**Kick-off: rapid thermal processing system for 300 mm wafers**

Chip makers ask us for a system that heats single silicon wafers within seconds, to activate dopants, anneal damage or grow thin oxide. We plan 40 a year. It is a premium product: yield and uptime come before price.

**Process**
- Atmospheric pressure, in nitrogen, oxygen or argon, up to 40 standard l/min for each wafer in process.
- 250 to 1,150 C, heating at 150 K/s.
- Even temperature over the wafer, as uneven heating scraps it.
- 80 wafers an hour on short anneals. Wafers return to their pod below 80 C.
- No bare metal touches a wafer. Handling takes place in filtered air.

**Fits into**
- Two standard 25-wafer front-opening pods at once, on standard three-pin seats 900 mm above the floor. Slot pitch is 10 mm, with the first wafer 44 mm above the seat. The pod's door has two latches, each worked by a key that turns 90 degrees.
- Body within 2,100 mm wide, 3,500 mm deep and 2,500 mm high with its doors shut. An operator console may stand beside it.
- At most 2,500 kg.
- Supply 480/277 V three-phase with neutral, 250 A.
- Cooling water at 4 bar and 20 C, at most 80 l/min. Air at 6 bar, vacuum at -0.7 bar, process gases at 3 bar from above.

**Service and safety**
- Worn heating elements are changed from outside, without opening the process space.
- Opening any door or removable panel stops heating, motion and process gas. The main switch can be locked off from outside.

**Making it**
We have sheet metal, welding, machining, painting and clean assembly in house. Our suppliers cover castings, forgings, mouldings, extrusions, glass, ceramics, plating, electronics, cable assemblies and standard automation parts.

# The design

**From one wafer's heat to the floor plan**

I start with the heat. A wafer weighs 0.128 kg, so 150 K/s takes 0.128 x 930 x 150 = 18 kW. At 1,150 C, with an emissivity of 0.7, its two faces radiate another 23 kW. A hot plate that ramps with the wafer is out: 10 mm of silicon stores as much heat as 13 wafers and would need about 230 kW, more than the supply gives. Lamps heat the wafer directly.

The wafer's edge needs a silicon guard ring, or it runs colder than the middle. The ring adds nearly 40% to the area, so the silicon needs about 57 kW. One bank of twenty 2.4 kW lamps gives 48 kW, which is too little even without losses. Two banks, above and below, give 96 kW, of which 59% must reach the silicon. That is tight, so the reflectors are gilded.

Eighty wafers an hour leave 45 s for each in one chamber, or 90 s in each of two. I do not expect loading, purging and cooling down to fit into 45 s, so I take two chambers. Three would fit the width, but the lamps are 500 mm long and come out sideways, and a middle chamber's lamps would have nowhere to go. Stacking two puts their slits about 600 mm apart once the air hoses have room. A single-stage robot lift with that stroke needs a housing about 800 mm high, and the arm has to come down to about 700 mm above the floor. So the chambers stand side by side, 1,080 mm apart. The 495 mm between their lamp-end boxes takes the cooling rack and aligner.

From front to rear come the two ports, a clean handling room, the process bay and the electrical cabinets. Two welded frames of 60 x 60 and 120 x 60 tube carry this, so the clean front end can be built alone.

The supply sets one rule. Each chamber has ten zones of four lamps, 9,600 / 277 = 35 A each, with up to four zones on one phase: 139 A. Two chambers ramping together would put at least seven zones on one phase: 243 A, or 255 A with blower and transformer, which is over the supply. They therefore ramp in turn, while the other is held to 30 kW.

**A chamber without a shaft in the light**

The chamber body is one 490 x 520 x 100 block of 6061. It conducts heat well to its gun-drilled waterways and polishes to a mirror. Quartz windows 436 square and 6 thick separate gas from lamps. For a simply supported square plate the stress is about 0.287 p (a/t)². A full vacuum would give 0.287 x 0.1 x (423/6)² = 143 MPa and break the window; 40 mbar gives 5.7 MPa. A relief valve opens at 25 mbar. The window's 3.5 mm cord lies in a groove 2.7 deep, squeezed 23%. The groove is a dovetail, so the lower cord stays in when its window is off.

Straight lamps leave stripes, so the wafer must turn. A shaft through the lower bank would throw a shadow, and a ball race beside the wafer would shed particles. I float a quartz ring on four gas pads and centre it on a sapphire pivot. One gas jet drives buckets in its rim and a second brakes it. Three missing buckets give the sensor an index, so the ring can be parked with its pins clear of the robot's blade.

The price is weak drive. I estimate 0.02 N m. With an inertia of about 0.018 kg m², reaching 100 rpm takes 0.018 x 10.5 / 0.02 = 9 s, and braking takes as long again.

The gate is a polished aluminium flap hinged below the slit. A 32 mm cylinder at 6 bar pushes with 480 N on a 25 mm arm, giving 12 N m against a soft hollow seal. A sliding gate would need guides beside the hot opening.

**Getting wafers in, out and cool**

The farthest station puts the robot's wrist 638 mm from its axis. Two 330 mm links reach 660 mm, so no linear track is needed. The lower blade serves heights from the aligner at 885 to the top pod slot at 1,184. A 350 mm lift leaves 11 mm below and 40 mm above.

With one blade, the chamber would stand empty while the hot wafer travels to the rack. I put a second wrist axis above the first: the upper blade takes the hot wafer out and swings aside, then the lower one puts the cold wafer in. The blades are alumina, 3.2 thick, with three small pads near the wafer's rim.

Hot wafers go onto six water-cooled shelves. Each lies on pins 6 mm high with 10.7 mm of gas above it. I estimate two and a half minutes from 600 to 70 C, so six shelves take about 140 wafers an hour.

Each port docks its pod by 70 mm, pulls the door back 40 mm and lowers it 350 mm, which takes the 312 mm door below the pod's opening. Both door lifts and the robot use the same 16 x 10 ball screw and 200 W servo. Its 0.64 N m gives 400 N before losses.

**Making forty a year**

Forty machines do not pay for dies. Panels, doors, decks and boxes are laser-cut and folded: DC01 or S235 with powder coat for most, 304 for the clean room's floor, ceiling and rear wall, the gas box, the lamp-end boxes and the console. Flanges 25 mm deep stiffen the 1.5 mm doors and panels. Welded frames stray, so plates and walls between posts are made 3 mm narrow and shimmed, and each gate tunnel stands 6 mm clear of its chamber.

The main robot and port parts are milled from 6061 and anodised or painted. Reflectors have a milled serpentine closed by a friction-stir-welded lid, and are gilded afterwards. The cooling shelves are gun-drilled, brazed between two side plates and then hard anodised. Quartz parts are cut, ground and fused; the four pads are lapped to one plane after annealing, because heat would spoil an earlier lap. The drip trays are thermoformed HDPE, since a tray without seams has none to leak.

The gas manifold is a single drilled 316L plate, which avoids dozens of welded joints. I buy lamps, actuators, rails, screws, valves, flow controllers, filter unit, blower, exchanger, switchgear and screen.

Assembly starts with the frames. Each chamber is built from the lower window upward, then gets its lamps, sensors, deck and gate, and goes into the process frame. Switchgear, blower and gas box follow. The front end receives floor, filter, robot and rear wall, then the frames are bolted together. Lamp-box lids, fascia, ports, panels, doors and console finish the machine.

**Held against the brief**

- **Size:** met. The body is 1,840 wide and 2,200 high, and about 3,155 deep from port shelf to isolator handle; the limits are 2,100, 2,500 and 3,500.
- **Mass:** estimated at 2,100 kg with full pods, to be weighed. That averages 2.6 kN on each of eight feet rated at 12 kN; if an uneven floor left it on two of them, each would bear 10.3 kN.
- **Pods:** met. There are two seats at 900 mm with the standard pins and keys.
- **Temperature range and 150 K/s:** to be tested. The pyrometers cover 200 to 1,300 C. Open points are the 59% coupling, and holding 1,150 C while the other chamber ramps: wafer and ring then radiate 23 x 1.39 = 32 kW, so the 30 kW share is enough only if the mirrors return part of it. How much they return has to be worked out before release; if it is too little, the other chamber's ramp must wait.
- **Evenness:** to be tested. Five zones a bank, rotation and the guard ring are the means.
- **80 wafers an hour:** to be tested. Spinning up and braking take about 19 s of the 90 s, and ramping in turn can add waiting.
- **Return below 80 C:** to be tested; my estimate is 70 C.
- **Gas:** missed at full flow, by my sum. Each gas has a 50 l/min controller for each chamber. But with up to 42 l/min for the rotor, 82 l/min leave through one exhaust pipe of 10 mm bore, and the chamber's gauge stops gas and lamps at 15 mbar. Cold argon loses about 9 mbar in the pipe and about as much again in its port and tee; hot gas loses more. Pipe, port, tee and roof outlet need a wider bore, to be sized for hot argon and tested; chamber body, lamp-end box and chamber deck must make room for it.
- **Supply:** met, but only because the chambers ramp in turn. The active currents on the worst phase are 139 + 43 + 13 = 195 A. The thyristors chop the held chamber's current, which raises the total to an estimated 210 A of the 250 A allowed.
- **Water:** estimated at 65 l/min, to be tested.
- **Air, vacuum and gas connections:** met. Air at 6 bar and vacuum at -0.7 bar enter by G1/2 threads at the rear, and the three gases at 3 bar by 1/4 inch face seals in the roof.
- **No bare metal on wafers:** met. They touch alumina, quartz, PEEK and hard-anodised aluminium.
- **Filtered air:** to be tested. The filter gives 0.46 m/s at its face but covers only about half the room's plan.
- **Heating elements:** met. With the side panels and outer box lid off, each lamp is drawn out sideways; this needs about 500 mm of free floor beside the machine. The inner box lids are awkward: 12 mm out, 95 mm forward, then up.
- **Stop on opening:** missed. All five doors and four side panels have sensors. The upper front panel, held by key-operated screws, the screwed centre panel and the screwed roofs have none. The stop loop drops lamps, servo drives and process gas, but leaves the air cylinders under pressure, and keeps the rotor's own gas on while it brakes for about 9 s. Both front panels and all three roofs must get the doors' fail-safe sensors, and the loop must also drop a monitored valve that vents the cylinders. Seats and cable ways for these have to be worked out, and terminals too: the bus stations have room for only three more sensors. Without air, the squeezed seal and the rotor's gas would push a shut gate open, so its cylinder has an end lock; how tight the gate then stays has to be tested. Cutting the rotor's gas at once would drop spinning quartz onto its pads, so I ask the buyer: may it flow for those 9 s?
- **Lockable main switch:** met by the rear handle, which takes three padlocks.
- **Cost:** not costed.

I have yet to draw the wider exhaust, the five sensors and the venting valve into the model that follows. They hold up its release.

design.py (build123d, millimetres) builds the pieces and their assembly, and ends with product, the parts list, where each made piece names the folder of its shop programs. Its other words: bodies: what moves as one, the first standing still; joins: how the copies of a body hold; joints: a tree, each at 0 in the pose drawn; stops: copies that meet at the end of a range; loops: pins that close a linkage; couples: gears, screws, belts and cables; cables: drawn only; order: each copy with the way it comes from, and how far; show: about six seconds of the product at work; yearly: how many are made in a year; spec: the ratings, loads, sizes and flows of such a product; drives: what moves each axis; tools: tool points with their payload; harnesses: wires and cables with their ends, holds and runs, cut to length. Part 1 of 12:

FILE: design.py
"""Two-chamber rapid thermal processor for 300 mm wafers: sizes, features, pieces, parts list in order of assembly, product."""

from collections import defaultdict, namedtuple
from functools import cache
from math import acos, atan2, cos, degrees, hypot, pi, radians, sin, sqrt, tan

from build123d import *


# ---------------------------------------------------------------- sizes

SIDES = (-1, 1)
THIRDS, QUARTERS = ([Rot(0, 0, angle) for angle in range(90, 450, step)] for step in (120, 90))
SHEET, TRIM, SKIN = 1.5, 2, 25  # panel sheet, trim sheet, depth of every panel and door
LONG_BEND, LONG_BEND_R = 1300, 3  # inside radius of the long brake's punch

# Fascia
FRONT_X, SKIRT_Z, TOP_Z = 920, 36, 2200
POST_W, POST_D = 90, 120
FASCIA_W = 2 * (FRONT_X - POST_W) - 4
HEADER_Z, UPPER_Z, SURROUND_TOP, BAY_TOP = (2145, 2197), (1522, 2141), 1517, 1388
UPPER_LATCH_X, UPPER_LATCH_Z, HOOK_X, HOOK_Z = (-793, 0, 793), 1565, 720, 2095
GRIP, GRIP_CUT, GRIP_X, GRIP_Z = (122, 47), (108, 38), 447, 1596
CENTRE_W, CENTRE_Z, CENTRE_SCREW_X, CENTRE_SCREW_Z = 468, (SKIRT_Z, 1381), 213, (61, 744, 1350)
WINDOW_W, WINDOW_Z, REVEAL, PANE, PANE_LAP = 368, (864, 1290), 18, 5, 15
POST_SCREW_Y, POST_SCREW_Z = 55, range(100, TOP_Z, 411)
POST_PLUG, POST_SPARE_HOLES = (890, 715), [(884, 1646), (896, 1654), (882, 688), (894, 679)]
TOWER_X, TOWER_Y, TOWER_Z, TOWER_SCREWS, TOWER_SEAT = 875, -85, 1763, 48, 25.2
TOWER_STEM, TOWER_SET_SCREW = 25, (18, TOWER_Y, 8)
TOWER_D, TOWER_FOOT, TOWER_BASE, TOWER_RING, TOWER_LENS = 70, 1821, 50, 21, 43

# Frames
TUBE, TUBE_WALL, BEAM, BASE_Z = 60, 5, 120, 140  # the wall holds a full diameter of M5
RAIL_Z = BASE_Z - TUBE / 2
SHIM = 3  # what stands between welded posts is so much narrower than their gap
SHIMS = {"Plenum shim": (440, 330), "Gas box shim": (690, 560), "Wall shim": (1420, 1060), "Plate shim": (1940, 1300)}  # length, span of the screws
BULKHEAD, RIB_X, CEILING_T, FLOOR_T = 8, 300, 4, 6
FE_X, FE_Y, FE_TOP, CEILING_Z = 840, (SKIN + BULKHEAD, 950), 2158, 1640
FE_IN, WALL_Y = FE_X - TUBE, FE_Y[1] - TUBE
PM_X, CABINET_X, BEAM_X, BAY_X = 850, 860, 810, 440
PM_Y, CABINET_Y, PM_TOP, DECK_Z = 972, (1880, 2625), 2178, 750
ROBOT_BEARER_Y, DECK_RAIL_Y, FLOOR_RAIL_Y = (370, 630), (PM_Y + TUBE / 2, 1530), (2080, 2420)
INNER_FOOT_X, BEAM_FOOT_Y, LINK_X, LINK_Z = 560, (1105, 2560), PM_X - TUBE // 2, (400, 1800)
FFU = (1175, 575, 260)  # fan filter unit of the 1200 x 600 grid
LIGHT_Y, LIGHT_SCREW_X, LIGHT_LEAD_X, PLENUM_GROMMET, DECK_TIES, TOWER_WAY = 140, 460, -430, (-730, 2020), (680, 330), (100, TOWER_Z - 4)

# Side skin: doors are (hinge y, free edge y), (bottom, top)
SIDE_DOOR_Y, SIDE_DOOR_Z, SIDE_LATCH_Y, SIDE_LATCH_Z = (240, 962), (140, 2160), 908, (748, 1563)
SIDE_WINDOW_Y, SIDE_WINDOW_Z = (497, 812), (1011, 1571)
PANEL_Y, PANEL_SEAM, PANEL_Z, PANEL_LATCH_Z = (968, 1880), 1397, (143, 2153), (174, 2122)
CABINET_DOOR_Y, CABINET_DOOR_Z = (1892, CABINET_Y[1]), (143, 2177)
REAR_DOOR_W, REAR_DOOR_Z = 970, (420, 2177)
HINGE_GAP, HINGE_SPAN, LATCH_HOLE = 10, 1400, 16
LEAF_Z, LEAF_PEG, LEAF_PEG_Y, KEEPER_LIP = -12, 5, 10.5, 12
HANGER_T, HANGER_H, HANGER_SPAN, HOOK_NOSE, LOCK_SCREW = 8, 24, 280, 3, (6, 33)
FAN_Y, FAN_Z, FAN_CUT, FAN_TIE_X, FAN_TIE_Z = 2230, 587, 224, 14, 1000
STOP_CUP, STOP_CUP_Y, STOP_CUP_Z, STOP_CUP_D, STOP_BLOCK, STOP_PLATE = 84, 1821, 1383, 42, (30, 40), 4
PANEL_SENSORS, ISOLATOR_AT = [(PM_Y + TUBE / 2, 560), (1755, DECK_Z - TUBE / 2)], (740, 1300)
DOOR_SENSOR, DOOR_SENSOR_Z, REAR_SENSOR_X, SIDE_SENSOR_Y, CABINET_SENSOR_Y = (-70, 20), 560, 460, 932, 2583  # tail and tip from the post's face

# Load port: heights from the pod seat, pins and door to the standard load port and port door
PORT_X, PORT_W, PORT_PLATE, SEAT_Z = 525, 472, 10, 900
PORT_TOP, PORT_SEAM, PORT_FOOT = 485, -122, SKIRT_Z - SEAT_Z
PORT_BOLT_X, PORT_BOLT_Z, STILE_W = 208, (-596, 393), 40
MOUTH_W, MOUTH_Z, THROAT = 422, (-20, 350), (400, 354)
LENS_PITCH, LENS_Z, LENS_HOLE = 22.5, 393, 12
SHELF_W, SHELF_TOP, SHELF_Y, SHELF_BOW, SHELF_R, SKIRT_Y = 360, -32, -438, 34, 900, -316
READER, READER_Y, READER_LEAD_X, LOAD_BUTTON = (130, 60), -417, 40, (125, -412)  # clear of the undocked stage
COLUMN_W, COLUMN_D, COLUMN_R, COLUMN_SCREW, SOCKET_Z, SOCKET_CUT = 352, 280, 30, (162, -400), -670, (28, 37)
POD_Y, POD_FACE, POD_PINS = -142, 166, [(-115, 80), (115, 80), (0, -120)]
STAGE_W, STAGE_Y, STAGE_Z = 250, (-168, 122), (-22, -5)
DOOR_Z, POD_DOOR, PORT_DOOR, KEY_X, KEY_FLAT, DOOR_PINS = 166.5, (365, 20, 307), (370, 30, 312), 129, (2, (-18, -8)), [(70, 105), (-70, -105)]
DOCK, CLAMP, WITHDRAW = 70, 10, 40  # strokes
DOCK_RAM_X, DOOR_RAIL_X, DOOR_SCREW, CARRIAGE_Z = -45, 72, (120, -55), -570
DOOR_GUIDE_Y, DOOR_BLOCK_Y, DOOR_RAM, DOOR_ARM_T = -130, -102, (21, -181, 41), 20
CONTROLLER_AT, LOOP_TIES, ARM_TIE_Y, DOOR_NOTCH_X, MAPPER_LEAD = (-100, 0, -650), [(-100, -430), (-30, -395)], (-162, -15, 55), 35, (19, 20)
SHELF_HOLE, SHELF_TIE, NOSE_TIE_Y = (-130, -80), (-130, -170), -425
STAGE_HOLE, STAGE_TIE_X, SEAT_SWITCHES, STAGE_CHANNEL = (0, -80, 0), 19, [(28, -120), (80, 95), (-80, 95)], (11, 8)
BOARD, BOARD_SCREW_X, BOARD_SPACER, BOARD_PLUGS, PANEL_TIE_Z = (240, 44, 1.6), 112, 12, {"J1": (-97, -13), "J2": (97, -13)}, (1180, 800, 420)
WAFER_D, WAFER_T, SLOTS, SLOT_PITCH, SLOT_ONE = 300, 0.775, 25, 10, 44

# Lift set of ports and robot: ball screw 16 x 10 and size 20 ball rails, heights from the support's seat
LIFT, LEAD, SCREW_TOP, NUT_LOW, NUT_CIRCLE, SUPPORT_CIRCLE, MOTOR_CIRCLE = 350, 10, 470, 65, 38, 48, 70
BUFFER, NUT_SHELF, SUPPORT_SEAT, MOTOR_SEAT, TAIL_SEAT = 8, 20, 36.05, 50, 21.98
HEAD_Z = NUT_LOW + NUT_SHELF + LIFT + BUFFER
RAIL_L, RAIL_HOLES, DOCK_RAIL_SCREW, GUIDE_H, BLOCK_HOLES, BLOCK_PAD = 460, (-180, -60, 60, 180), 90, 30, (32, 50), 11
MOTOR_SHAFT, SCREW_END = 14, 10

# Robot: heights from its foot
ROBOT_Y, ROBOT_Z, ROBOT_D, ROBOT_BASE, DRIVE_DECK, RAISED = 500, 152, 304, 15, 75, 30
ROBOT_SCREW, MOTOR_SPAN, MOTOR_BEARING, SPINE_Y, ROBOT_RAIL_X = (-85, 0), 105, -65, 105, 50
DECK_LEGS, DRIVE_DECK_T, MOTOR_NUT_T = [(-85, 42), (8, -105), (-108, -62)], 12, 5
BELT_TAKE_UP, ACTUATOR_HOLES, ACTUATOR_SINK = (-1.5, 3), (50, 50), 4.5
ROBOT_SOCKET_X, ROBOT_SOCKET_Z, SPINE_TIES, BASE_TIE, LINK_TIE_X = (-22, 22), 34, [(-14, 150), (-14, 245), (-14, 340), (12, 340)], (88, 0), 42
MAST_D, MAST_CIRCLE, ARM_Z, WIPER_D, WIPER_BORE, WIPER_H = 110, 100, 582, 126, 117, 6
LINK, LINK_H, LINK_FLOOR, LINK_WALL, LINK_LID, LINK_STEP = 330, 69, 8, 7, 3, 76
UPPER_ARM_R, FOREARM_R, HUB_CIRCLE, POST_CIRCLE, LINK_BEARING_Z = (55, 48), (48, 45), 47, 42, (20, 53)
POST_SLOT, NUT_SLOT = (8, LINK_BEARING_Z[0] - 5), (4, 2)
BELT_PITCH, BELT_W, TOOTH_GAP, PULLEY_TEETH, HUB_TEETH, HUB_RIM, BELT_SPAN = 5, 10, 3.2, 20, 40, (53, 66), 224.4
PULLEY_D, HUB_D = (round(teeth * BELT_PITCH / pi - 1.14, 2) for teeth in (PULLEY_TEETH, HUB_TEETH))
REACH, HAND_L, HAND_H, BLADE_ROOT, BLADE_T, BLADE_POCKET = 445, 200, 16, 140, 3.2, 1.4
SHANK_W, FORK_TIP, BLADE_RAMP, BLADE_SEAT, BLADE_PADS = 70, [(133, 85), (146, 60)], 2.2, 2.2, [(-135, 0), (120, -72), (120, 72)]
PILOT_H, FLATS_H, HUB_SQUARE, PILOT_PLAY, OUTPUT_D, OUTPUT_DOWEL = 2, 2.3, 44, 0.1, 63, (0, HUB_CIRCLE / 2, 0)
WRIST_NECK, WRIST_W, WRIST_R, WRIST_FLANGE_Z, UPPER_HAND_Z = 80, 90, 8, (40, 48), (59, 66)
WRIST_DRIVE_D, WRIST_DRIVE_FOOT, WRIST_SCREWS, OUTPUT_FOOT = 71, 14, 70, 36
UPPER_ARM_ANGLE, FOREARM_ANGLE, HAND_ANGLE = -20, -160, 90

# Cooling rack and aligner in the niche between the chambers
RACK_Y, RACK_X, RACK_D, NICHE_W, NICHE_Y, NICHE_Z = 1075, 178, 320, 450, 1270, (766, 1220)
RECESS_W, RECESS_Z, RECESS_D, RECESS_PROUD, RACK_MOUTH, RACK_SCREW_X, RACK_SCREW_Z = 502, (715, 1300), 20, 2, (376, (860, 1185)), 162, (734, 1252)
VENT, VENT_X, VENT_Z, VENT_PITCH, VENTS, NICHE_FRONT = (14, 4), 233, 1076, 10, 21, WALL_Y + RECESS_D + SHEET
COOLERS, COOLER_Z, COOLER_PITCH, COOLER_T, COOLER_STEPS, RACK_LID, CHUCK_Z = 6, 916, 28.5, 11, [(144, 16), (156, 21)], 5, 885  # steps: from the middle, height
BUFFER_Z, COMB, COMB_FLANGE, COMB_SLOT, COMB_SLOT_Z, COMB_PITCH, COMB_SCREW_Y, COMB_SCREW_Z = 1095, (38, 176, 94), 4, (11.5, 7), 14, 13.5, 97, (11, 41, 71)
TUNNEL_W, TUNNEL_Z, TUNNEL_MOUTH, TUNNEL_GAP = 384, (957, 1153), 350, 6  # the gap to chamber and gate takes up what the two welded frames stray
BEARER, BEARER_T, BEARER_Z, BEARER_SCREW_X = (40, 1416), 4, (RAIL_Z, CEILING_Z - TUBE / 2), 280
NICHE_RIM, NICHE_T, NICHE_LIP, COOLER_PIN, ALIGNER_SCREW_X, ALIGNER_FOOT = RECESS_W / 2 + 5, 3, 44, (3, 6), 98, 6
RACK_SIDE, RACK_GROOVE, RACK_RISER, COOLER_BORES, COOLER_BORE_Z, ALIGNER_OUTLET = 24, 3, 13, (-120, -40, 40, 120), COOLER_T / 2, 90

# Process chamber: heights from the middle of the slit (slit 300)
CHAMBER_X, CHAMBER_Y, CHAMBER_Z = 540, 1285, 1085
BODY_W, BODY_D, BODY_H, CAVITY, CAVITY_R, SLIT = 490, 520, 100, 410, 20, (336, 50)
QUARTZ_W, QUARTZ_T, QUARTZ_R, WINDOW_SEAT, SEAL_PATH, SEAL_CORD, GROOVE_DEPTH, CUSHION, LEDGE = 436, 6, 30, 42, 423, 3.5, 2.7, 2.5, 10
DOVETAIL_W, DOVETAIL_ANGLE, DOVETAIL_ENTRY, WINDOW_LEAD = 6.3, 60, 6.5, 1.5
LAMPS, ZONES, LAMP_PITCH, LAMP_Z, LAMP_WATTS = 20, 5, 20, 68, 2400
LAMP_Y = [(k - (LAMPS - 1) / 2) * LAMP_PITCH for k in range(LAMPS)]
ZONE_Y = [(k - (ZONES - 1) / 2) * LAMP_PITCH * LAMPS / ZONES for k in range(ZONES)]
REFLECTOR_Z, HOUSE_W, PLENUM, PLENUM_Y, LIFTING_EYES = (86, 106), BODY_W - 2, (460, 120, 40), -130, (430, 440)
END_AIR, END_AIR_X, END_AIR_Y = 13, 216, [PLENUM_Y + y for y in range(-40, 41, 20)]  # passages from the plenum to the lamps' ends
LAMP_ROOM, RETURN_Y, RETURN_Z, RETURN_SEAT, ELBOW_L = (CAVITY, CAVITY, 8), 165, 180, 15, 110
LAMP_L, CAP_CUP, LAMP_SLOT, LAMP_LIFT = 500, (4.2, 2.4), (12, 18.5, 5.5), 6.5  # cap R7s: its hollow contact lies at the foot of a funnel
SOCKET_U, SOCKET_W, SOCKET_T, CLAMP_W, CLAMP_T, CLAMP_SCREWS = 404, 176, 8, 56, 10, (-160, 0, 160)
CONTACT_T, CONTACT_HEEL, CONTACT_STEP, CONTACT_SLOPE, CONTACT_FREE, FINGER_W, CONTACT_PIN = 0.8, 10, 3, 30, 8, 12, 2.4
COMB_PEGS, PEG_HOLE, COMB_PLAY, CLAMP_SINK, CLAMP_SCREW_L, CLAMP_WASHER = [(-25, 19, 0), (25, 19, 0)], 5, 0.05, 3, 25, (11, 1.2)
TAB_AT, TAB_W, TAB_H, NEUTRAL_STUD, STUD_POST, LOOM_AT = (-20, 5), 8, 22, (ZONE_Y[1], -17), 11, (30, 20)
PYROMETERS = [(20, 0), (115, 0), (-115, 10)]  # two read the wafer between lamps, the third reads a lamp
SPEED_SENSOR = (144, 120)  # under the rim, between two lamps
BUCKETS, BUCKET_ARC, BUCKET_ROOT, BUCKET_R, JET_X, JET_TUBE, JET_TIP, JET_TAPER = 24, 11, 180, 7, 184, (6, 3), (2.6, 1), 12  # tube and tip: across, bore
PLATE_Z, PAD_X, PAD_Y, ROTOR_Z, ROTOR_D, WAFER_Z, PIN_CIRCLE = (-36, -30), 124, 116, (-21.95, -16), (320, 380), 5, 250
ROTOR_PLATE_Z, ROTOR_LUG, LUG_PLAY, TAB_PLAY = (-16.5, -13.5), (12, 172), 1, 0.2  # lugs: width, reach
SHIELD_R, SHIELD_H, SHIELD_ARC, PIVOT_D, GUARD_RING_T, RING_TAB = (194, 200), 35.5, 50, 5.95, 0.8, 16
PAD_TUBE_END, JET_Y, GAUGE_PORT = CAVITY / 2 - 1, (58, BODY_D / 2 + 16), (45, BODY_D / 2, -15)
GAS_LINES = [(side * x, z) for x, z in ((PAD_X, -26), (JET_X, -19)) for side in SIDES]  # pads, then jets
INLET_Z, JET_GALLERY_Y, GALLERY_X, GALLERY_Y, WATER_Z = 15, 230, 222, -232, 32
WATERWAY_X, WATERWAY_Y, WATERWAY_W, LID_W, LID_T = (170, 60), 215, 12, 20, 4
GUARD, GUARD_LAP, GUARD_SCREW, LOOM_HOLE, EARTH_AT, THERMOSTAT_X = (443, 228, 46), 12, (40, 39), 25, (-211, -42), 40
DECK_Y, DECK_LANE, DECK_TIE_Y = (-330, 275), 186, (-120, 120)
CHEEK_Y, CHEEK_TOP, CHEEK_WINDOW, CHEEK_SILL, CHEEK_SCREWS, SILL_TIE_Y = (-250, 350), -11, (-224, 310), 60, [(-237, -25), (243, -25)], (-100, 230)
GATE, GATE_GAP, GATE_AXIS, GATE_SEAL, GATE_ARM_X, GATE_BLOCK_X = (368, 12, 78), 0.5, (-288, -58), (356, 64), 120, 206
GATE_HUB, LEVER_X, LEVER, CYLINDER_PINS = 11, 222, 25, 250
GATE_SHAFT, GATE_BUSH, CROSS_PIN, CYLINDER_PIN = 12, 14, 4, 8
CHAMBER_DECK, CHEEK_BEND = 10, 16
DECK_TOP = DECK_Z + CHAMBER_DECK - CHAMBER_Z

# Gas panel: x across, y up, z toward the rear; parts to surface mount 1.125 and MFC down port
GAS_BOX, GAS_BOX_Z, GAS_PLATE, GAS_SLANT, GAS_GALLERY_Z, SEAL_SEAT = (2 * BAY_X - SHIM, 700, 220), 1500, (330, 400, 25), 3.2, -14, (7.4, 0.6)
STICK_X, FEED_OFFSET, FEED_PITCH, MFC_Y, SHUT_OFF_Y, OUTLET_X = (-130, -20, 90), 40, 40, 86, 160, 85  # nitrogen, oxygen, argon
GAS_BORE, SIDE_PORT, MOUNT_SQUARE, MFC_PORTS, GLAND_L, GASKET_T, INLET_L = 4.6, 7.75, 21.8, 92, 33, 0.7, 22.7
TEE_OUT, TEE_SEAT, TEE_BRANCH, ROTOR_TAP = 16, 18, 23, (-24, 17)  # exhaust tee: from the body, up to the pipe, on to the sensor; tap: y, depth
EXHAUST_X, EXHAUST_Y, EXHAUST_TUBE, GAS_TUBE, GAS_RISER_Y = CHAMBER_X - BODY_W / 2 - TEE_OUT, CHAMBER_Y + GALLERY_Y, (12, 1), (6.35, 0.9, 19), 1845  # tubes: across, wall, bend
GAS_ELBOW_L, GAS_MOUTH, GAS_NOTCH = 28, 3, 360  # axis to gasket; depth of a port's straight bore; notch of the cable tray
EXTRACTION, EXTRACTION_Y, ROTOR_GAS_Z, PILOTS_AT, BOX_HOSE_Y = 101.6, 2000, 1205, (285, 1480), 1960

# Lamp air and water
FLOOR_Z, BLOWER_AT, EXCHANGER_AT, AIR_AXIS, BLOWER_OUTLET = BASE_Z + FLOOR_T, (-205, 2090), (235, 2250), 240, (150, 520)
BLOWER_INLET, EXCHANGER_L, AIR_BRANCH, AIR_BRANCH_L, AIR_BRANCH_Z, SPIGOT_L, HOSE_LAP = 110, 400, 90, 95, 860, 35, 25
AIR_BOX, AIR_NECK, AIR_WALL, EXCHANGER_INLET = (180, 120, 180), 100, 1.5, (-85, -90, BLOWER_OUTLET[1] + AIR_BRANCH)
AIR_SWITCH_AT = (EXCHANGER_INLET[0], EXCHANGER_INLET[1] + 55, 500)
TRAY_DRAFT, DRIP_TRAY, SERVICE_TRAY = 10, (1566, 836, 50, 3.6), (860, 210, 21, 3.4)  # length, width, depth, wall
SERVICE_TRAY_Y, BAY_LEAK_SENSOR = 2510, (235, 2467)
UTILITY_Z, MANIFOLD, MANIFOLD_BORES, BRANCH_DEPTHS, SERVICE_X = (143, 416), (130, 44, 130), 23, (30, 65, 100), 70
LANE_PITCH, HOSE_TRAY_W, HOSE_TRAY_Y, HOSE_TRAY_Z, HOSE_TIE_Y = 23, 176, (1810, CABINET_Y[1]), 720, (2410, 2120, 1835)
HOSE_TRAY_X = BAY_X - HOSE_TRAY_W / 2

# Cabinets: units stand at (y, z) on the mounting plates, and wires lie in layers out from these
MOUNT_X, MOUNT_Y, MOUNT_T, POLE = BAY_X + TUBE, sum(CABINET_Y) / 2, 6, 35
DIN_RAIL, DIN_RAIL_Y, DIN_RAIL_Z, DUCT, DUCT_Y, DUCT_Z, DUCT_PITCH = (520, 35, 7.5), 2268, 1030, 60, (2020, 2560), 885, 20
LUG, AUXILIARY_W, CONTROL_W, LINE_W, FEEDER_W = 3, 22, 42, 80, 120
ENTRY, ENTRY_X, UPPER_ENTRY_Z, LOWER_ENTRY_Z, ENTRY_Y, BACK_WALL_Y = (250, 56), MOUNT_X + 150, 1262, 850, CABINET_Y[0] + 6, CABINET_Y[1] - 6
UPPER_LANES = {"auxiliary": (42, 7), "control": (60, 10.5), "bus": (78, 5.5), "tower": (95, 5.5), "feeder": (FEEDER_W, 29.5), "inner": (170, 19), "outer": (210, 19), "filter": (235, 7), "stop": (255, 5)}  # layer, bore
FRONT_LANES = {"robot arm": (180, 9), "robot lift": (205, 9), "port power": (230, 8), "port bus": (255, 5.5)}
LOWER_LANES, WALL_LANES = {"panel": (70, 4.7), "door": (95, 9.4), "aligner": (120, 6), "sensors": (150, 7.2), **FRONT_LANES}, {"port vacuum": (60, 6), "port air": (85, 6), **FRONT_LANES}
LEAK_SENSOR, LEAK_TIE_Z = (MOUNT_X + LOWER_LANES["aligner"][0], 1830), (280, 430, 580)  # on the right, the aligner's lane is free
CABLE_TRAY_Y, CABLE_TRAY_Z, CABLE_TIE_X, WALL_TIE_Z = (1720, CABINET_Y[0]), 1245, (440, 150), (1520, 1900)
TRAY_LANES = {"auxiliary": 1818, "control": 1803, "bus": 1788, "feeder": 1752}
STUD_FLANGE, FRAME_STUD, DOOR_STUD_Z, LINK_STUDS = 3, (CABINET_X - TUBE, CABINET_Y[0] + 42, 640), 380, (700, 1400)
BREAKER_Z, OPERATOR, DROP_TIE_Y, DROP_TIE_Z = 420, (90, 55), {-1: (2385, 2410, 2445, 2470, 2520), 1: (2470, 2100)}, 740
TIE_STRIP_Y, TIE_STRIP_Z = (1580, 1052), DECK_Z - TUBE - TRIM
TIE_STRIP_X, WALL_ENTRY_X, WALL_ENTRY_Z = sorted([-620, -421, -283, 14, *(-MOUNT_X - layer for layer, _ in WALL_LANES.values())]), ENTRY_X - 10, TIE_STRIP_Z - 8
RISERS, RISER_TIE_Z, FLOOR_LANES, FLOOR_TIE_Y = {"auxiliary": 1974, "control": 1990}, {"auxiliary": 1100, "control": 1075}, (-50, -20, 40), (2270, 2000)
BAY_GROMMET, GAS_GROMMET, GROMMET_HOLE, MAINS_Y, CONSOLE_GLAND_Y = (2460, 620), (2040, 1195), 32, MOUNT_Y - POLE / 2, 2520
G_QUARTER, G_HALF, G_THREE_QUARTERS = (13.16, 1.337), (20.96, 1.814), (26.44, 1.814)  # across, pitch
FINE_M6, FINE_M8, FINE_M12, FINE_M16 = (6, 0.75), (8, 1), (12, 1), (16, 1)

# Console
CONSOLE_X, CONSOLE_Y, CONSOLE_BASE, CONSOLE_BASE_Z = 1334, 52, 400, (12, 64)
FLANGE_W, FLANGE_T, FLANGE_BOLTS, STAND_W, STAND_TOP, HATCH, HATCH_Z = 245, 8, 215, 125, 900, (72, 218), 560
HEAD, HEAD_AT, HEAD_TILT, SWITCH_BOX_W, SCREEN = (400, 326, 105), (0, -22, 965), 18, 97, (308, 234)
FLAP_AXIS, FLAP_Z, FLAP_HEAD, FLAP_KNUCKLE, FLAP_LOCK_Y, FLAP_SWING = (0, 93, 7), (3.1, 9), (12, 10), 25, -84, 119
TRAY_L, TRAY_LIP, NECK_Y = 228, 15, 25
CONTROLS = {"Emergency stop": (0, 114), "Stop button": (0, 18), "Twin button": [(-19, -51), (19, -51)], "Key switch": (-19, -123), "Blanking plug": (19, -123)}
DEVICE_HOLE = 22.3

ARM_PLUG, MOTOR_PLUG, PORT_PLUG, JOINT_PLUG, SWITCH_PLUG = "M17 17", "M17 9", "M17 5", "JST XH 7", "JST GH 3"

STEEL, DC01, GALVANISED, STAINLESS, PURE_STAINLESS = "mild steel S235", "steel DC01", "galvanised steel DX51D", "stainless steel 304", "stainless steel 316L"
ALUMINIUM, ALUMINIUM_SHEET, QUARTZ = "aluminium 6061-T6", "aluminium 5052-H32", "quartz glass"
PAINT, ANODISED, BRUSHED, BLACK, RED_CLEAR = "#c6cfdc paint", "aluminium", "stainless steel", "black plastic", "#e1000f clear"

# ---------------------------------------------------------------- places and features

X, Y, Z = Vector(1, 0, 0), Vector(0, 1, 0), Vector(0, 0, 1)
CUT, ORIGIN = Mode.SUBTRACT, (0, 0, 0)


def at(x=0, y=0, z=0, up=Z, along=None):
    """A place with its z axis along up."""
    return Location(Plane((x, y, z), along or (Y if abs(up.X) > 0.9 else X), up))


def span(size):
    """A size is (from, to), or one number about the middle."""
    return tuple(sorted(size)) if isinstance(size, tuple) else (-size / 2, size / 2)


def mid(ends):
    return (ends[0] + ends[1]) / 2


def long(ends):
    return ends[1] - ends[0]


def about(centre, size=TUBE):
    return centre - size / 2, centre + size / 2


def polar(radius, angle, centre=(0, 0)):
    return centre[0] + radius * cos(radians(angle)), centre[1] + radius * sin(radians(angle))


def circle(d, count, z=0, start=45, centre=(0, 0)):
    """Points on a bolt circle."""
    return [(*polar(d / 2, start + 360 * k / count, centre), z) for k in range(count)]


def corners(w, h, z=0, centre=(0, 0)):
    return [(centre[0] + i * w / 2, centre[1] + j * h / 2, z) for i in SIDES for j in SIDES]


def rounded(before, tip, after, radius):
    """Start, middle and end of the arc in a corner, or the sharp corner alone."""
    a, b = (before - tip).normalized(), (after - tip).normalized()
    half = radians(a.get_angle(b)) / 2
    return [tip + a * radius / tan(half), tip + (a + b).normalized() * (radius / sin(half) - radius), tip + b * radius / tan(half)] if radius else [tip]


def chain(arcs):
    """Straights and arcs up to the start of the last corner."""
    edges = []
    for arc, following in zip(arcs, arcs[1:]):
        if len(arc) == 3:
            edges.append(Edge.make_three_point_arc(*arc))
        if (arc[-1] - following[0]).length > 1e-6:
            edges.append(Edge.make_line(arc[-1], following[0]))
    return Wire(edges)


def outline(points):
    """A sketch through (u, v) or (u, v, corner radius)."""
    tips = [Vector(*point[:2]) for point in points]
    arcs = [rounded(tips[k - 1], tips[k], tips[(k + 1) % len(tips)], point[2] if len(point) > 2 else 0) for k, point in enumerate(points)]
    return Face(chain([*arcs, arcs[0]]))


def oblong(u, v, r=0):
    (u0, u1), (v0, v1) = span(u), span(v)
    return outline([(u0, v0, r), (u1, v0, r), (u1, v1, r), (u0, v1, r)])


def two_circles(r0, r1, distance):
    """The sketch that a belt round two wheels encloses; the second lies along x."""
    angle, far = degrees(acos((r0 - r1) / distance)), (distance, 0)
    a, b, c, d = polar(r0, angle), polar(r0, -angle), polar(r1, -angle, far), polar(r1, angle, far)
    return Face(Wire([Edge.make_three_point_arc(a, (-r0, 0), b), Edge.make_line(b, c), Edge.make_three_point_arc(c, (distance + r1, 0), d), Edge.make_line(d, a)]))


def prism(sketch, length, axis="Z", mode=Mode.ADD, places=(Location(),)):
    """Extrudes a sketch along an axis. It is drawn in (y, z) for X, (x, z) for Y and (x, y) for Z."""
    plane, way = {"X": (Plane.YZ, X), "Y": (Plane.XZ, Y), "Z": (Plane.XY, Z)}[axis]
    start, end = span(length)
    face = Pos(way * start) * (plane * (sketch if isinstance(sketch, Face) else outline(sketch)))
    solid = extrude(face, end - start, dir=way, mode=Mode.PRIVATE)
    with Locations(*places):
        add(solid, mode=mode)


def block(x, y, z, mode=Mode.ADD, r=0, axis="Z", places=(Location(),)):
    """A box; its edges along the axis have the radius r."""
    u, v, length = {"X": (y, z, x), "Y": (x, z, y), "Z": (x, y, z)}[axis]
    prism(oblong(u, v, r), length, axis, mode, places)


def rod(d, length, points=(ORIGIN,), way=Z, mode=Mode.ADD):
    """Cylinders from the points along a way; length may be (from, to)."""
    start, end = length if isinstance(length, tuple) else (0, length)
    with Locations(*[at(*(Vector(point) + way * start), up=way) for point in points]):
        Cylinder(d / 2, end - start, align=(Align.CENTER, Align.CENTER, Align.MIN), mode=mode)


def bore(d, length, points=(ORIGIN,), way=Z):
    rod(d, length, points, way, CUT)


def turned(profile, mode=Mode.ADD):
    """Revolves (radius, z) or (radius, z, corner radius) about z."""
    revolve(Plane.XZ * outline(profile), Axis.Z, mode=mode)


def hexagon(flats, length, mode=Mode.ADD):
    prism([polar(flats / sqrt(3), 60 * k) for k in range(6)], length, mode=mode)


def bend_radius(t, *lengths):
    return max(t, LONG_BEND_R) if max(long(span(length)) for length in lengths) > LONG_BEND else t


def folded(points, t, length, axis="Z", r=None):
    """Sheet lying to the left of a line. A point may carry the inside radius of its bend."""
    tips = [Vector(*point[:2]) for point in points]
    ways = [(b - a).normalized() for a, b in zip(tips, tips[1:])]
    near, far = [], []
    for point, tip, a, b in zip(points, tips, [ways[0], *ways], [*ways, ways[-1]]):
        inside, turn = point[2] if len(point) > 2 else r or bend_radius(t, length), a.cross(b).Z
        other = tip + Z.cross(a + b) * (t / (1 + a.dot(b)))
        radii = (inside + t, inside) if turn > 1e-9 else (inside, inside + t) if turn < -1e-9 else (0, 0)
        near.append((tip.X, tip.Y, radii[0]))
        far.append((other.X, other.Y, radii[1]))
    prism(near + far[::-1], length, axis)


def pan(x, y, depth, t=SHEET, foot=0):
    """A panel with its face on z = 0 and four flanges toward -z, which meet corner to corner beyond the reliefs; two may end in feet."""
    r = bend_radius(t, x, y)
    (x0, x1), (y0, y1), bend, gap = span(x), span(y), r + t, t + 0.2
    leg = lambda edge, out: [(edge + out * foot, t - depth), (edge, t - depth)] if foot else [(edge, -depth)]
    folded([(x1, -depth), (x1, 0), (x0, 0), (x0, -depth)], t, (y0 + bend, y1 - bend), "Y", r)
    folded([*leg(y1, 1), (y1, 0), (y0, 0), *leg(y0, -1)[::-1]], t, (x0 + bend, x1 - bend), "X", r)
    block((0, t), (y0 + gap, y1 - gap), (-depth, -bend - t), places=[(x0, 0), (x1 - t, 0)])
    if not foot:
        block((x0 + gap, x1 - gap), (0, t), (-depth, -bend - t), places=[(0, y0), (0, y1 - t)])


def pipe(points, outside, wall, bend):
    """Tube or hose through the corner points, bent to a centre-line radius."""
    tips = [Vector(point) for point in points]
    path = chain([tips[:1], *[rounded(*three, bend) for three in zip(tips, tips[1:], tips[2:])], tips[-1:]])
    with BuildPart() as p:
        sweep(Plane(tips[0], z_dir=tips[1] - tips[0]) * Face(Wire.make_circle(outside / 2), [Wire.make_circle(outside / 2 - wall)]), path)
    return p.part


def ring(outside, inside, length):
    with BuildPart() as p:
        rod(outside, length)
        bore(inside, length)
    return p.part


def box_tube(length, w=TUBE, h=TUBE, wall=TUBE_WALL):
    block(w, h, length, r=2 * wall)
    block(w - 2 * wall, h - 2 * wall, length, CUT, r=wall)


def cord_ring(w, h, r, cord, mode=Mode.ADD):
    """An O-ring laid along a rounded oblong."""
    sweep(Plane((w / 2, 0, 0), z_dir=Y) * Face(Wire.make_circle(cord / 2)), oblong(w, h, r).outer_wire(), mode=mode)


def ring_groove(w, h, r, width, length, axis="Z"):
    prism(Face(oblong(w + width, h + width, r + width / 2).outer_wire(), [oblong(w - width, h - width, r - width / 2).outer_wire()]), length, axis, CUT)


def barbs(w, width, t=SHEET):
    """Two catches that spring out behind a sheet on z = 0, in an opening w wide."""
    prism([(w / 2 - 1, -t), (w / 2 + 0.5, -t), (w / 2 - 1, -t - 5)], width, "Y", places=[Rot(0, 0, 0), Rot(0, 0, 180)])


def tie_bridges(points, depth, turn=0):
    """A bar along y between two slots, for a cable tie."""
    w = max(4, long(depth))
    block(w, 12, depth, CUT, r=1.5, places=[Pos(*point) * Rot(0, 0, turn) * Pos(side * w, 0) for point in points for side in SIDES])


# ---------------------------------------------------------------- pieces and their screw holes

PITCH = {3: 0.5, 4: 0.7, 5: 0.8, 6: 1, 8: 1.25, 10: 1.5, 12: 1.75}
CLEARANCE = {3: 3.4, 4: 4.5, 5: 5.5, 6: 6.6, 8: 9, 10: 11}
CAP_HEADS = {3: (5.5, 2.5), 4: (7, 3), 5: (8.5, 4), 6: (10, 5), 8: (13, 6), 10: (16, 8)}  # across, key
BUTTON_HEADS = {3: (5.7, 2), 4: (7.6, 2.5), 5: (9.5, 3), 6: (10.5, 4), 8: (14, 5)}

Screw = namedtuple("Screw", "place d length through into sink grip")
Hole = namedtuple("Hole", "point way d depth tapped")
Socket = namedtuple("Socket", "kind middle out poles pitch", defaults=[1, 0])  # a row of them runs along the unit's x
PIECES, PLACES, SCREWS, SOCKETS = {}, defaultdict(list), [], {}


def name_of(maker):
    return maker.__name__.removeprefix("make_").replace("_", " ").capitalize()


def made(material, finish, **words):
    def listed(maker):
        PIECES[name_of(maker)] = {"folder": maker.__name__.removeprefix("make_"), "material": material, "finish": finish, **words}
        return cache(maker)
    return listed


def bought(what, material=None, finish=None, grams=None, **words):
    def listed(maker):
        given = {"bought": what, "material": material, "finish": finish, "grams": grams, **words}
        PIECES[name_of(maker)] = {word: value for word, value in given.items() if value is not None}
        return cache(maker)
    return listed


def wired(**rows):
    """Names the terminals, sockets and hose ports of a bought unit."""
    def listed(maker):
        SOCKETS[name_of(maker)] = {name: Socket(*row) for name, row in rows.items()}
        return maker
    return listed


def poles_of(socket):
    return [Vector(socket.middle) + X * (k - (socket.poles - 1) / 2) * socket.pitch for k in range(socket.poles)]


def sockets(piece):
    """Sinks the mouths of a unit's terminals, sockets and hose ports."""
    oblongs, rounds = {"RJ45": (12, 9), "D-sub": (17, 8)}, {"M17": 17, "M12": 12, "M8": 8, "fitting": 4, "lead": 3, "JST": 3, "solder": 8}
    for socket in SOCKETS[piece].values():
        kind, points = socket.kind.split()[0], poles_of(socket)
        if kind in oblongs:
            block(*oblongs[kind], (-2, 0), CUT, places=[at(*point, up=socket.out) for point in points])
        else:
            bore(rounds.get(kind, 0.55 * socket.pitch), 2, points, -socket.out)


def thread(d, start, end, male=False, pitch=None):
    """A listed thread between two points, or two heights on the z axis."""
    ends = [[round(v, 3) for v in (Z * end if isinstance(end, (int, float)) else end)] for end in (start, end)]
    return {"male": male, "d": d, "pitch": pitch or PITCH[d], "from": ends[0], "to": ends[1]}


def tapped(size, depth, points, way):
    """Listed threads from the points inward; a size is a coarse thread's, or (across, pitch)."""
    d, pitch = size if isinstance(size, tuple) else (size, None)
    return [thread(d, Vector(point), Vector(point) + way * depth, pitch=pitch) for point in points]


def holes_of(piece, box):
    """The clearance holes, counterbores and tapped holes that the screws of the parts list need in a piece of that bounding box."""
    holes = set()
    for screw in (s for s in SCREWS if piece in (*s.through, s.into)):
        for copy in PLACES[piece]:
            seat = Plane(copy.inverse() * screw.place)
            shank = [seat.origin - seat.z_dir * (k + 0.25) / 2 for k in range(2 * screw.length)]
            if not any(all(low < v < high for low, v, high in zip(box.min, point, box.max)) for point in shank):
                continue
            point, down, up = (tuple(round(v, 5) for v in vector) for vector in (seat.origin, -seat.z_dir, seat.z_dir))
            if piece == screw.into:
                holes.add(Hole(point, down, screw.d, screw.length + 3 * PITCH[screw.d], True))  # half for the tap's lead, half to spare under it
            else:
                holes.add(Hole(point, down, CLEARANCE[screw.d], screw.length, False))
            if screw.sink and piece in screw.through[:1]:
                holes.add(Hole(point, up, CAP_HEADS[screw.d][0] + 1, screw.sink, False))
    return sorted(holes)


def drilled(builder, piece):
    """The last feature of most pieces: their screw holes, and the threads listed with a made piece."""
    holes = holes_of(piece, builder.part.bounding_box())
    for listed in PIECES[piece].get("threads", []):
        if "folder" in PIECES[piece] and not listed["male"]:
            way = Vector(listed["to"]) - Vector(listed["from"])
            holes.append(Hole(listed["from"], way, listed["d"], way.length, True))
    if holes:
        add([Solid.make_cylinder(hole.d / 2, hole.depth, Plane(tuple(hole.point), z_dir=hole.way)) for hole in holes], mode=CUT)


@cache
def make_cap_screw(d, length):
    head, key = CAP_HEADS[d]
    with BuildPart() as p:
        turned([(0, -length), (0.4 * d, -length), (d / 2, 0.1 * d - length), (d / 2, 0), (head / 2, 0), (head / 2, 0.9 * d), (0.45 * head, d), (0, d)])
        hexagon(key, (0.45 * d, d), CUT)
    return p.part


@cache
def make_button_screw(d, length):
    (head, key), high = BUTTON_HEADS[d], 0.55 * d
    with BuildPart() as p:
        turned([(0, -length), (0.4 * d, -length), (d / 2, 0.1 * d - length), (d / 2, 0), (head / 2, 0), (head / 2, 0.2 * high), (0.38 * head, 0.7 * high), (0.22 * head, high), (0, high)])
        hexagon(key, (0.4 * high, high), CUT)
    return p.part




def sensor_thread(point, way):
    """In both walls of a post, whose middle is its origin, for a door's sensor."""
    return tapped(FINE_M12, TUBE_WALL, [Vector(point) + way * start for start in (-TUBE / 2, TUBE / 2 - TUBE_WALL)], way)


def frame_tube(piece, length, w=TUBE, h=TUBE):
    with BuildPart() as p:
        box_tube(length, w, h)
        drilled(p, piece)
    return p.part


@made(STEEL, PAINT)
def make_front_sill():
    with BuildPart() as p:
        box_tube(long(FE_Y))
        bore(12, span(TUBE), [(0, 10, y - mid(FE_Y)) for y in (596, 632)], X)  # for a floor anchor
        drilled(p, "Front sill")
    return p.part


@made(STEEL, PAINT)
def make_corner_post():
    with BuildPart() as p:
        box_tube(FE_TOP - BASE_Z, TUBE, BEAM)
        bore(16, span(TUBE), [(0, TOWER_WAY[0] - FE_Y[0] - BEAM / 2, TOWER_WAY[1] - mid((BASE_Z, FE_TOP)))], X)  # the tower's lead
    return p.part


@made(STEEL, PAINT)
def make_door_post():
    return frame_tube("Door post", FE_TOP - BASE_Z, TUBE, BEAM)


@made(STEEL, PAINT, threads=sensor_thread((0, SIDE_SENSOR_Y - WALL_Y - TUBE / 2, DOOR_SENSOR_Z - mid((BASE_Z, FE_TOP))), X))
def make_wall_post():
    return frame_tube("Wall post", FE_TOP - BASE_Z)


@made(STEEL, PAINT)
def make_front_cross_rail():
    with BuildPart() as p:
        box_tube(2 * FE_IN)
        bore(14, TUBE / 2, [(0, 0, side * INNER_FOOT_X) for side in SIDES], -Y)  # for a foot's stem; vents the tube
        drilled(p, "Front cross rail")
    return p.part


@made(STEEL, PAINT)
def make_front_side_rail():
    return frame_tube("Front side rail", WALL_Y - FE_Y[0] - 2 * BEAM)


@made(STEEL, PAINT)
def make_bulkhead():
    ports, through = [(side * PORT_X, 0) for side in SIDES], (-BULKHEAD, 0)
    with BuildPart() as p:
        block(2 * FE_X, (SKIRT_Z + 4, TOP_Z - 10), through)
        block(392, (150, 870), through, CUT, r=10, places=ports)  # door arm
        block(454, (850, 1275), through, CUT, r=10, places=ports)  # port frame
        block(260, (1250, 1320), through, CUT, r=10, places=ports)  # indicator board
        block(390, (150, 1320), through, CUT, r=10)  # way to the robot
        block(1280, (1660, 2080), through, CUT, r=10)  # way to the filter
        drilled(p, "Bulkhead")
    return p.part


@made(STEEL, PAINT)
def make_bulkhead_rib():
    with BuildPart() as p:
        block(8, TUBE, CEILING_Z - TUBE - BASE_Z)
    return p.part


@made(STEEL, PAINT)
def make_robot_plate():
    with BuildPart() as p:
        block(350, 350, (0, ROBOT_Z - BASE_Z), r=10)
        bore(80, ROBOT_Z - BASE_Z, [(60, 0, 0)])  # the air drawn out of the robot
        drilled(p, "Robot plate")
    return p.part


FOOT_PAD = 12
FOOT_SEAT = BASE_Z - TUBE - FOOT_PAD


@made(STEEL, PAINT, threads=[thread(12, 0, -FOOT_PAD)])
def make_foot_pad():
    with BuildPart() as p:
        block(45, 45, (-FOOT_PAD, 0))
        drilled(p, "Foot pad")
    return p.part


@bought("levelling foot M12x80, swivel pad 32, locked, 12 kN", STEEL, "blackened steel", 175, threads=[thread(12, FOOT_SEAT, 104, True)])
def make_levelling_foot():
    with BuildPart() as p:
        turned([(0, 0), (16, 0), (16, 16, 3), (10, 24), (6, 24), (6, 104), (0, 104)])
        hexagon(18, (FOOT_SEAT - 10, FOOT_SEAT))  # its lock nut
    return p.part


@made(STEEL, PAINT)
def make_frame_link():
    with BuildPart() as p:
        block(25, 60, (0, PM_Y - FE_Y[1]))
        drilled(p, "Frame link")
    return p.part


@made(STEEL, PAINT)
def make_post_channel():
    """Carries a trim post."""
    out = FRONT_X - TRIM - FE_X
    with BuildPart() as p:
        folded([(20, out), (-15, out), (-15, 0), (20, 0)], TUBE_WALL, POST_SCREW_Z[-1] - POST_SCREW_Z[0] + 30, "Y")
        bore(16, TUBE_WALL, [(-15, side * (TOWER_WAY[1] - mid((POST_SCREW_Z[0], POST_SCREW_Z[-1]))), TOWER_X - FE_X) for side in SIDES], X)  # the tower's lead
        drilled(p, "Post channel")
    return p.part


@made(DC01, PAINT)
def make_keeper():
    """A latch's cam turns in under the lip; the latch's axis is z."""
    with BuildPart() as p:
        folded([(KEEPER_LIP, 9), (24, 9), (24, 0), (38, 0)], SHEET, 24, "Y")
    return p.part


@made(STEEL, PAINT)
def make_panel_hanger():
    """A side panel hangs on two of these by its top flange, with their noses in the bend behind its face; its locks only keep it against the frame."""
    reach = SKIN - SHEET
    with BuildPart() as p:
        prism([(0, 0), (0, -HANGER_H), (reach, -HANGER_H / 3, LONG_BEND_R), (reach, 0, LONG_BEND_R)], HANGER_T)
    return p.part


@made(DC01, PAINT)
def make_plenum_wall():
    with BuildPart() as p:
        pan((SHIM - FE_IN, FE_IN), (CEILING_Z + 7, FE_TOP - TUBE - 1), 40, TRIM)
        bore(GROMMET_HOLE, (-TRIM, 0), [(*PLENUM_GROMMET, 0)])
        drilled(p, "Plenum wall")
    return p.part


def shim(piece):
    """Cut 1 to 5 thick, to suit the gap that the welded frame leaves."""
    with BuildPart() as p:
        block(SHIMS[piece][0], 20, (0, SHIM), r=3)
        drilled(p, piece)
    return p.part


@made(STAINLESS, BRUSHED)
def make_plenum_shim():
    return shim("Plenum shim")


@made(STAINLESS, BRUSHED)
def make_gas_box_shim():
    return shim("Gas box shim")


@made(STAINLESS, BRUSHED)
def make_wall_shim():
    return shim("Wall shim")


@made(STAINLESS, BRUSHED)
def make_plate_shim():
    return shim("Plate shim")


@made(DC01, PAINT)
def make_side_filler():
    with BuildPart() as p:
        width = SIDE_DOOR_Y[0] - HINGE_GAP - 8 - POST_D
        folded([(width, -SKIN), (width, 0), (0, 0), (0, -SKIN)], SHEET, long(SIDE_DOOR_Z), "Y")
    return p.part




@made(STEEL, PAINT)
def make_base_beam():
    ends = (PM_Y, CABINET_Y[1])
    with BuildPart() as p:
        box_tube(long(ends), BEAM, TUBE)
        bore(12, span(BEAM), [(0, 0, y - mid(ends)) for y in (1062, 1098)], X)  # for a floor anchor
        bore(14, TUBE / 2, [(0, 0, y - mid(ends)) for y in BEAM_FOOT_Y], Y)
        drilled(p, "Base beam")
    return p.part

@bought("ribbed tube plug 120 x 60", "HDPE", BLACK, 45)
def make_beam_plug():
    w, h = BEAM - 2 * TUBE_WALL, TUBE - 2 * TUBE_WALL
    with BuildPart() as p:
        block(BEAM, TUBE, (0, 3), r=8)
        block(w - 3, h - 3, (-15, 0), r=4)
        block(w, h, 1.5, r=TUBE_WALL, places=[(0, 0, -z) for z in (4, 8, 12)])  # its ribs, as the tube folds them back
        block(w - 8, h - 8, (-15, 0), CUT, r=2)
    return p.part


@made(STEEL, PAINT, threads=sensor_thread((0, 0, PANEL_SENSORS[0][1] - mid((BASE_Z, PM_TOP))), X))
def make_process_post():
    return frame_tube("Process post", PM_TOP - BASE_Z)


@made(STEEL, PAINT, threads=sensor_thread((0, CABINET_SENSOR_Y - CABINET_Y[1] + TUBE / 2, DOOR_SENSOR_Z - mid((BASE_Z, PM_TOP))), X))
def make_cabinet_post():
    with BuildPart() as p:
        box_tube(PM_TOP - BASE_Z)
        bore(4, TUBE_WALL, [(side * FAN_TIE_X + k * 4, TUBE / 2, FAN_TIE_Z - mid((BASE_Z, PM_TOP))) for side in SIDES for k in SIDES], -Y)  # for the tie of the fan's leads
        drilled(p, "Cabinet post")
    return p.part


@made(STEEL, PAINT, threads=sensor_thread((REAR_SENSOR_X - BAY_X - TUBE / 2, 0, DOOR_SENSOR_Z - mid((BASE_Z, PM_TOP - TUBE))), Y))
def make_bay_post():
    return frame_tube("Bay post", PM_TOP - TUBE - BASE_Z)


@made(STEEL, PAINT)
def make_base_cross_rail():
    return frame_tube("Base cross rail", 2 * BEAM_X - BEAM)


@made(STEEL, PAINT)
def make_process_cross_rail():
    return frame_tube("Process cross rail", 2 * (PM_X - TUBE))


@made(STEEL, PAINT, threads=sensor_thread((0, 0, PANEL_SENSORS[1][0] - mid((PM_Y + TUBE, CABINET_Y[0]))), X))
def make_process_side_rail():
    return frame_tube("Process side rail", CABINET_Y[0] - PM_Y - TUBE)


@made(STEEL, PAINT)
def make_process_top_beam():
    return frame_tube("Process top beam", CABINET_Y[0] - PM_Y - TUBE, TUBE, BEAM)


@made(STEEL, PAINT)
def make_cabinet_cross_rail():
    return frame_tube("Cabinet cross rail", 2 * (CABINET_X - TUBE))


@made(STEEL, PAINT)
def make_cabinet_side_rail():
    return frame_tube("Cabinet side rail", long(CABINET_Y) - 2 * TUBE)


WALL_MIDDLE = (BASE_Z + PM_TOP - TUBE) / 2


def cabinet_wall(*entry_heights):
    with BuildPart() as p:
        pan(CABINET_X - BAY_X - 2 * TUBE, PM_TOP - TUBE - BASE_Z - 2, SKIN)
        for z in entry_heights:
            block(*ENTRY, (-SHEET, 0), CUT, r=4, places=[(0, z - WALL_MIDDLE)])
        if entry_heights:
            tie_bridges([(ENTRY_X - MOUNT_X - UPPER_LANES[lane][0], z - WALL_MIDDLE) for lane in ("tower", "filter") for z in WALL_TIE_Z], (-SHEET, 0))
            tie_bridges([(LEAK_SENSOR[0] - ENTRY_X, z - WALL_MIDDLE) for z in LEAK_TIE_Z], (-SHEET, 0))
    return p.part


@made(DC01, PAINT)
def make_cabinet_wall():
    return cabinet_wall()


@made(DC01, PAINT)
def make_isolator_wall():
    """The back of the right cabinet."""
    with BuildPart() as p:
        add(make_cabinet_wall())
        block(32, 122, (-SHEET, 0), CUT, r=2, places=[(ISOLATOR_AT[0] - ENTRY_X, WALL_MIDDLE - ISOLATOR_AT[1])])
        drilled(p, "Isolator wall")
    return p.part


@made(DC01, PAINT)
def make_cabinet_front_wall():
    return cabinet_wall(UPPER_ENTRY_Z, LOWER_ENTRY_Z)


@made(DC01, PAINT)
def make_hose_tray():
    """Seven lanes of hoses along the service bay; they rise through its window."""
    x = HOSE_TRAY_W / 2
    with BuildPart() as p:
        folded([(-x, 30), (-x, -TRIM), (x, -TRIM), (x, 30)], TRIM, HOSE_TRAY_Y, "Y")
        block(HOSE_TRAY_W - 20, (HOSE_TIE_Y[0] + 25, HOSE_TRAY_Y[1] - 12), (-TRIM, 0), CUT, r=8)
        tie_bridges([(k * LANE_PITCH, y) for k in range(-3, 4) for y in HOSE_TIE_Y], (-TRIM, 0))
    return p.part


@made(DC01, PAINT)
def make_cable_tray():
    """From cabinet to cabinet; the gas lines rise through its notch."""
    front, rear = CABLE_TRAY_Y
    with BuildPart() as p:
        folded([(rear, -25), (rear, 0), (front, 0), (front, -25)], TRIM, 2 * (CABINET_X - TUBE), "X")
        block(GAS_NOTCH, (GAS_RISER_Y - 12, rear + 20), (-25, 0), CUT, r=8)
        tie_bridges([(side * x, y) for side in SIDES for x in CABLE_TIE_X for y in TRAY_LANES.values()], (-TRIM, 0), 90)
        tie_bridges([(side * (MOUNT_X + UPPER_LANES[loom][0]), mid(CABLE_TRAY_Y)) for side in SIDES for loom in ("inner", "outer")], (-TRIM, 0))
    return p.part


@made(DC01, PAINT)
def make_tie_strip():
    """Carries the lines to rack, aligner, robot and ports under a deck rail."""
    with BuildPart() as p:
        block((TIE_STRIP_X[0] - 30, TIE_STRIP_X[-1] + 30), (-50, 20), (0, TRIM), r=5)
        tie_bridges([(x, 0) for x in TIE_STRIP_X], (0, TRIM))
    return p.part


@made(STEEL, PAINT, threads=tapped((25, 1.5), FLOOR_T, [(-MOUNT_X - CONTROL_W, CONSOLE_GLAND_Y - MOUNT_Y, FLOOR_T)], -Z))
def make_service_floor():
    with BuildPart() as p:
        block(2 * (CABINET_X - TUBE), long(CABINET_Y) - 2 * TUBE - 2, (0, FLOOR_T), r=2)
        bore(63.5, FLOOR_T, [(MOUNT_X + LINE_W, MAINS_Y - MOUNT_Y, 0)])  # mains gland
        tie_bridges([(x, y - MOUNT_Y) for x in FLOOR_LANES for y in FLOOR_TIE_Y], (0, FLOOR_T))
        drilled(p, "Service floor")
    return p.part


def tray_form(w, h, depth, inset=0):
    """The room that a tray takes, bottom up on z = 0; inset by its wall, the room that it holds."""
    shrink = 2 * (inset + (depth - inset) * tan(radians(TRAY_DRAFT)))
    with BuildPart(mode=Mode.PRIVATE) as p:
        extrude(Pos(0, 0, -inset) * oblong(w - shrink, h - shrink, 25 - inset), depth - inset + 10, dir=-Z, taper=-TRAY_DRAFT)
        fillet(p.edges().group_by(Axis.Z)[-1], 10 - inset)
    return p.part


def tray(w, h, depth, wall):
    """Formed from one sheet, so that its corners are tight."""
    with BuildPart() as p:
        add(tray_form(w, h, depth))
        add(tray_form(w, h, depth, wall), mode=CUT)
        block(2 * w, 2 * h, (-2 * depth, -depth), CUT)
    return p.part


@made("HDPE", "white plastic")
def make_drip_tray():
    return tray(*DRIP_TRAY)


@made("HDPE", "white plastic")
def make_service_tray():
    """Under the water manifolds and the exchanger's fittings."""
    return tray(*SERVICE_TRAY)


@bought("optical water leak sensor in a weld-on holder of HDPE, 24 V, plug M8", "HDPE", "white plastic", 30)
@wired(signal=("M8 4", (0, 0, 20), Z))
def make_leak_sensor():
    with BuildPart() as p:
        turned([(0, 0), (20, 0), (20, 4), (13, 4), (13, 20, 3), (0, 20)])
        block(40, 8, (0, 1.5), CUT, places=[Rot(0, 0, 0), Rot(0, 0, 90)])  # water runs under its prism
        sockets("Leak sensor")
    return p.part
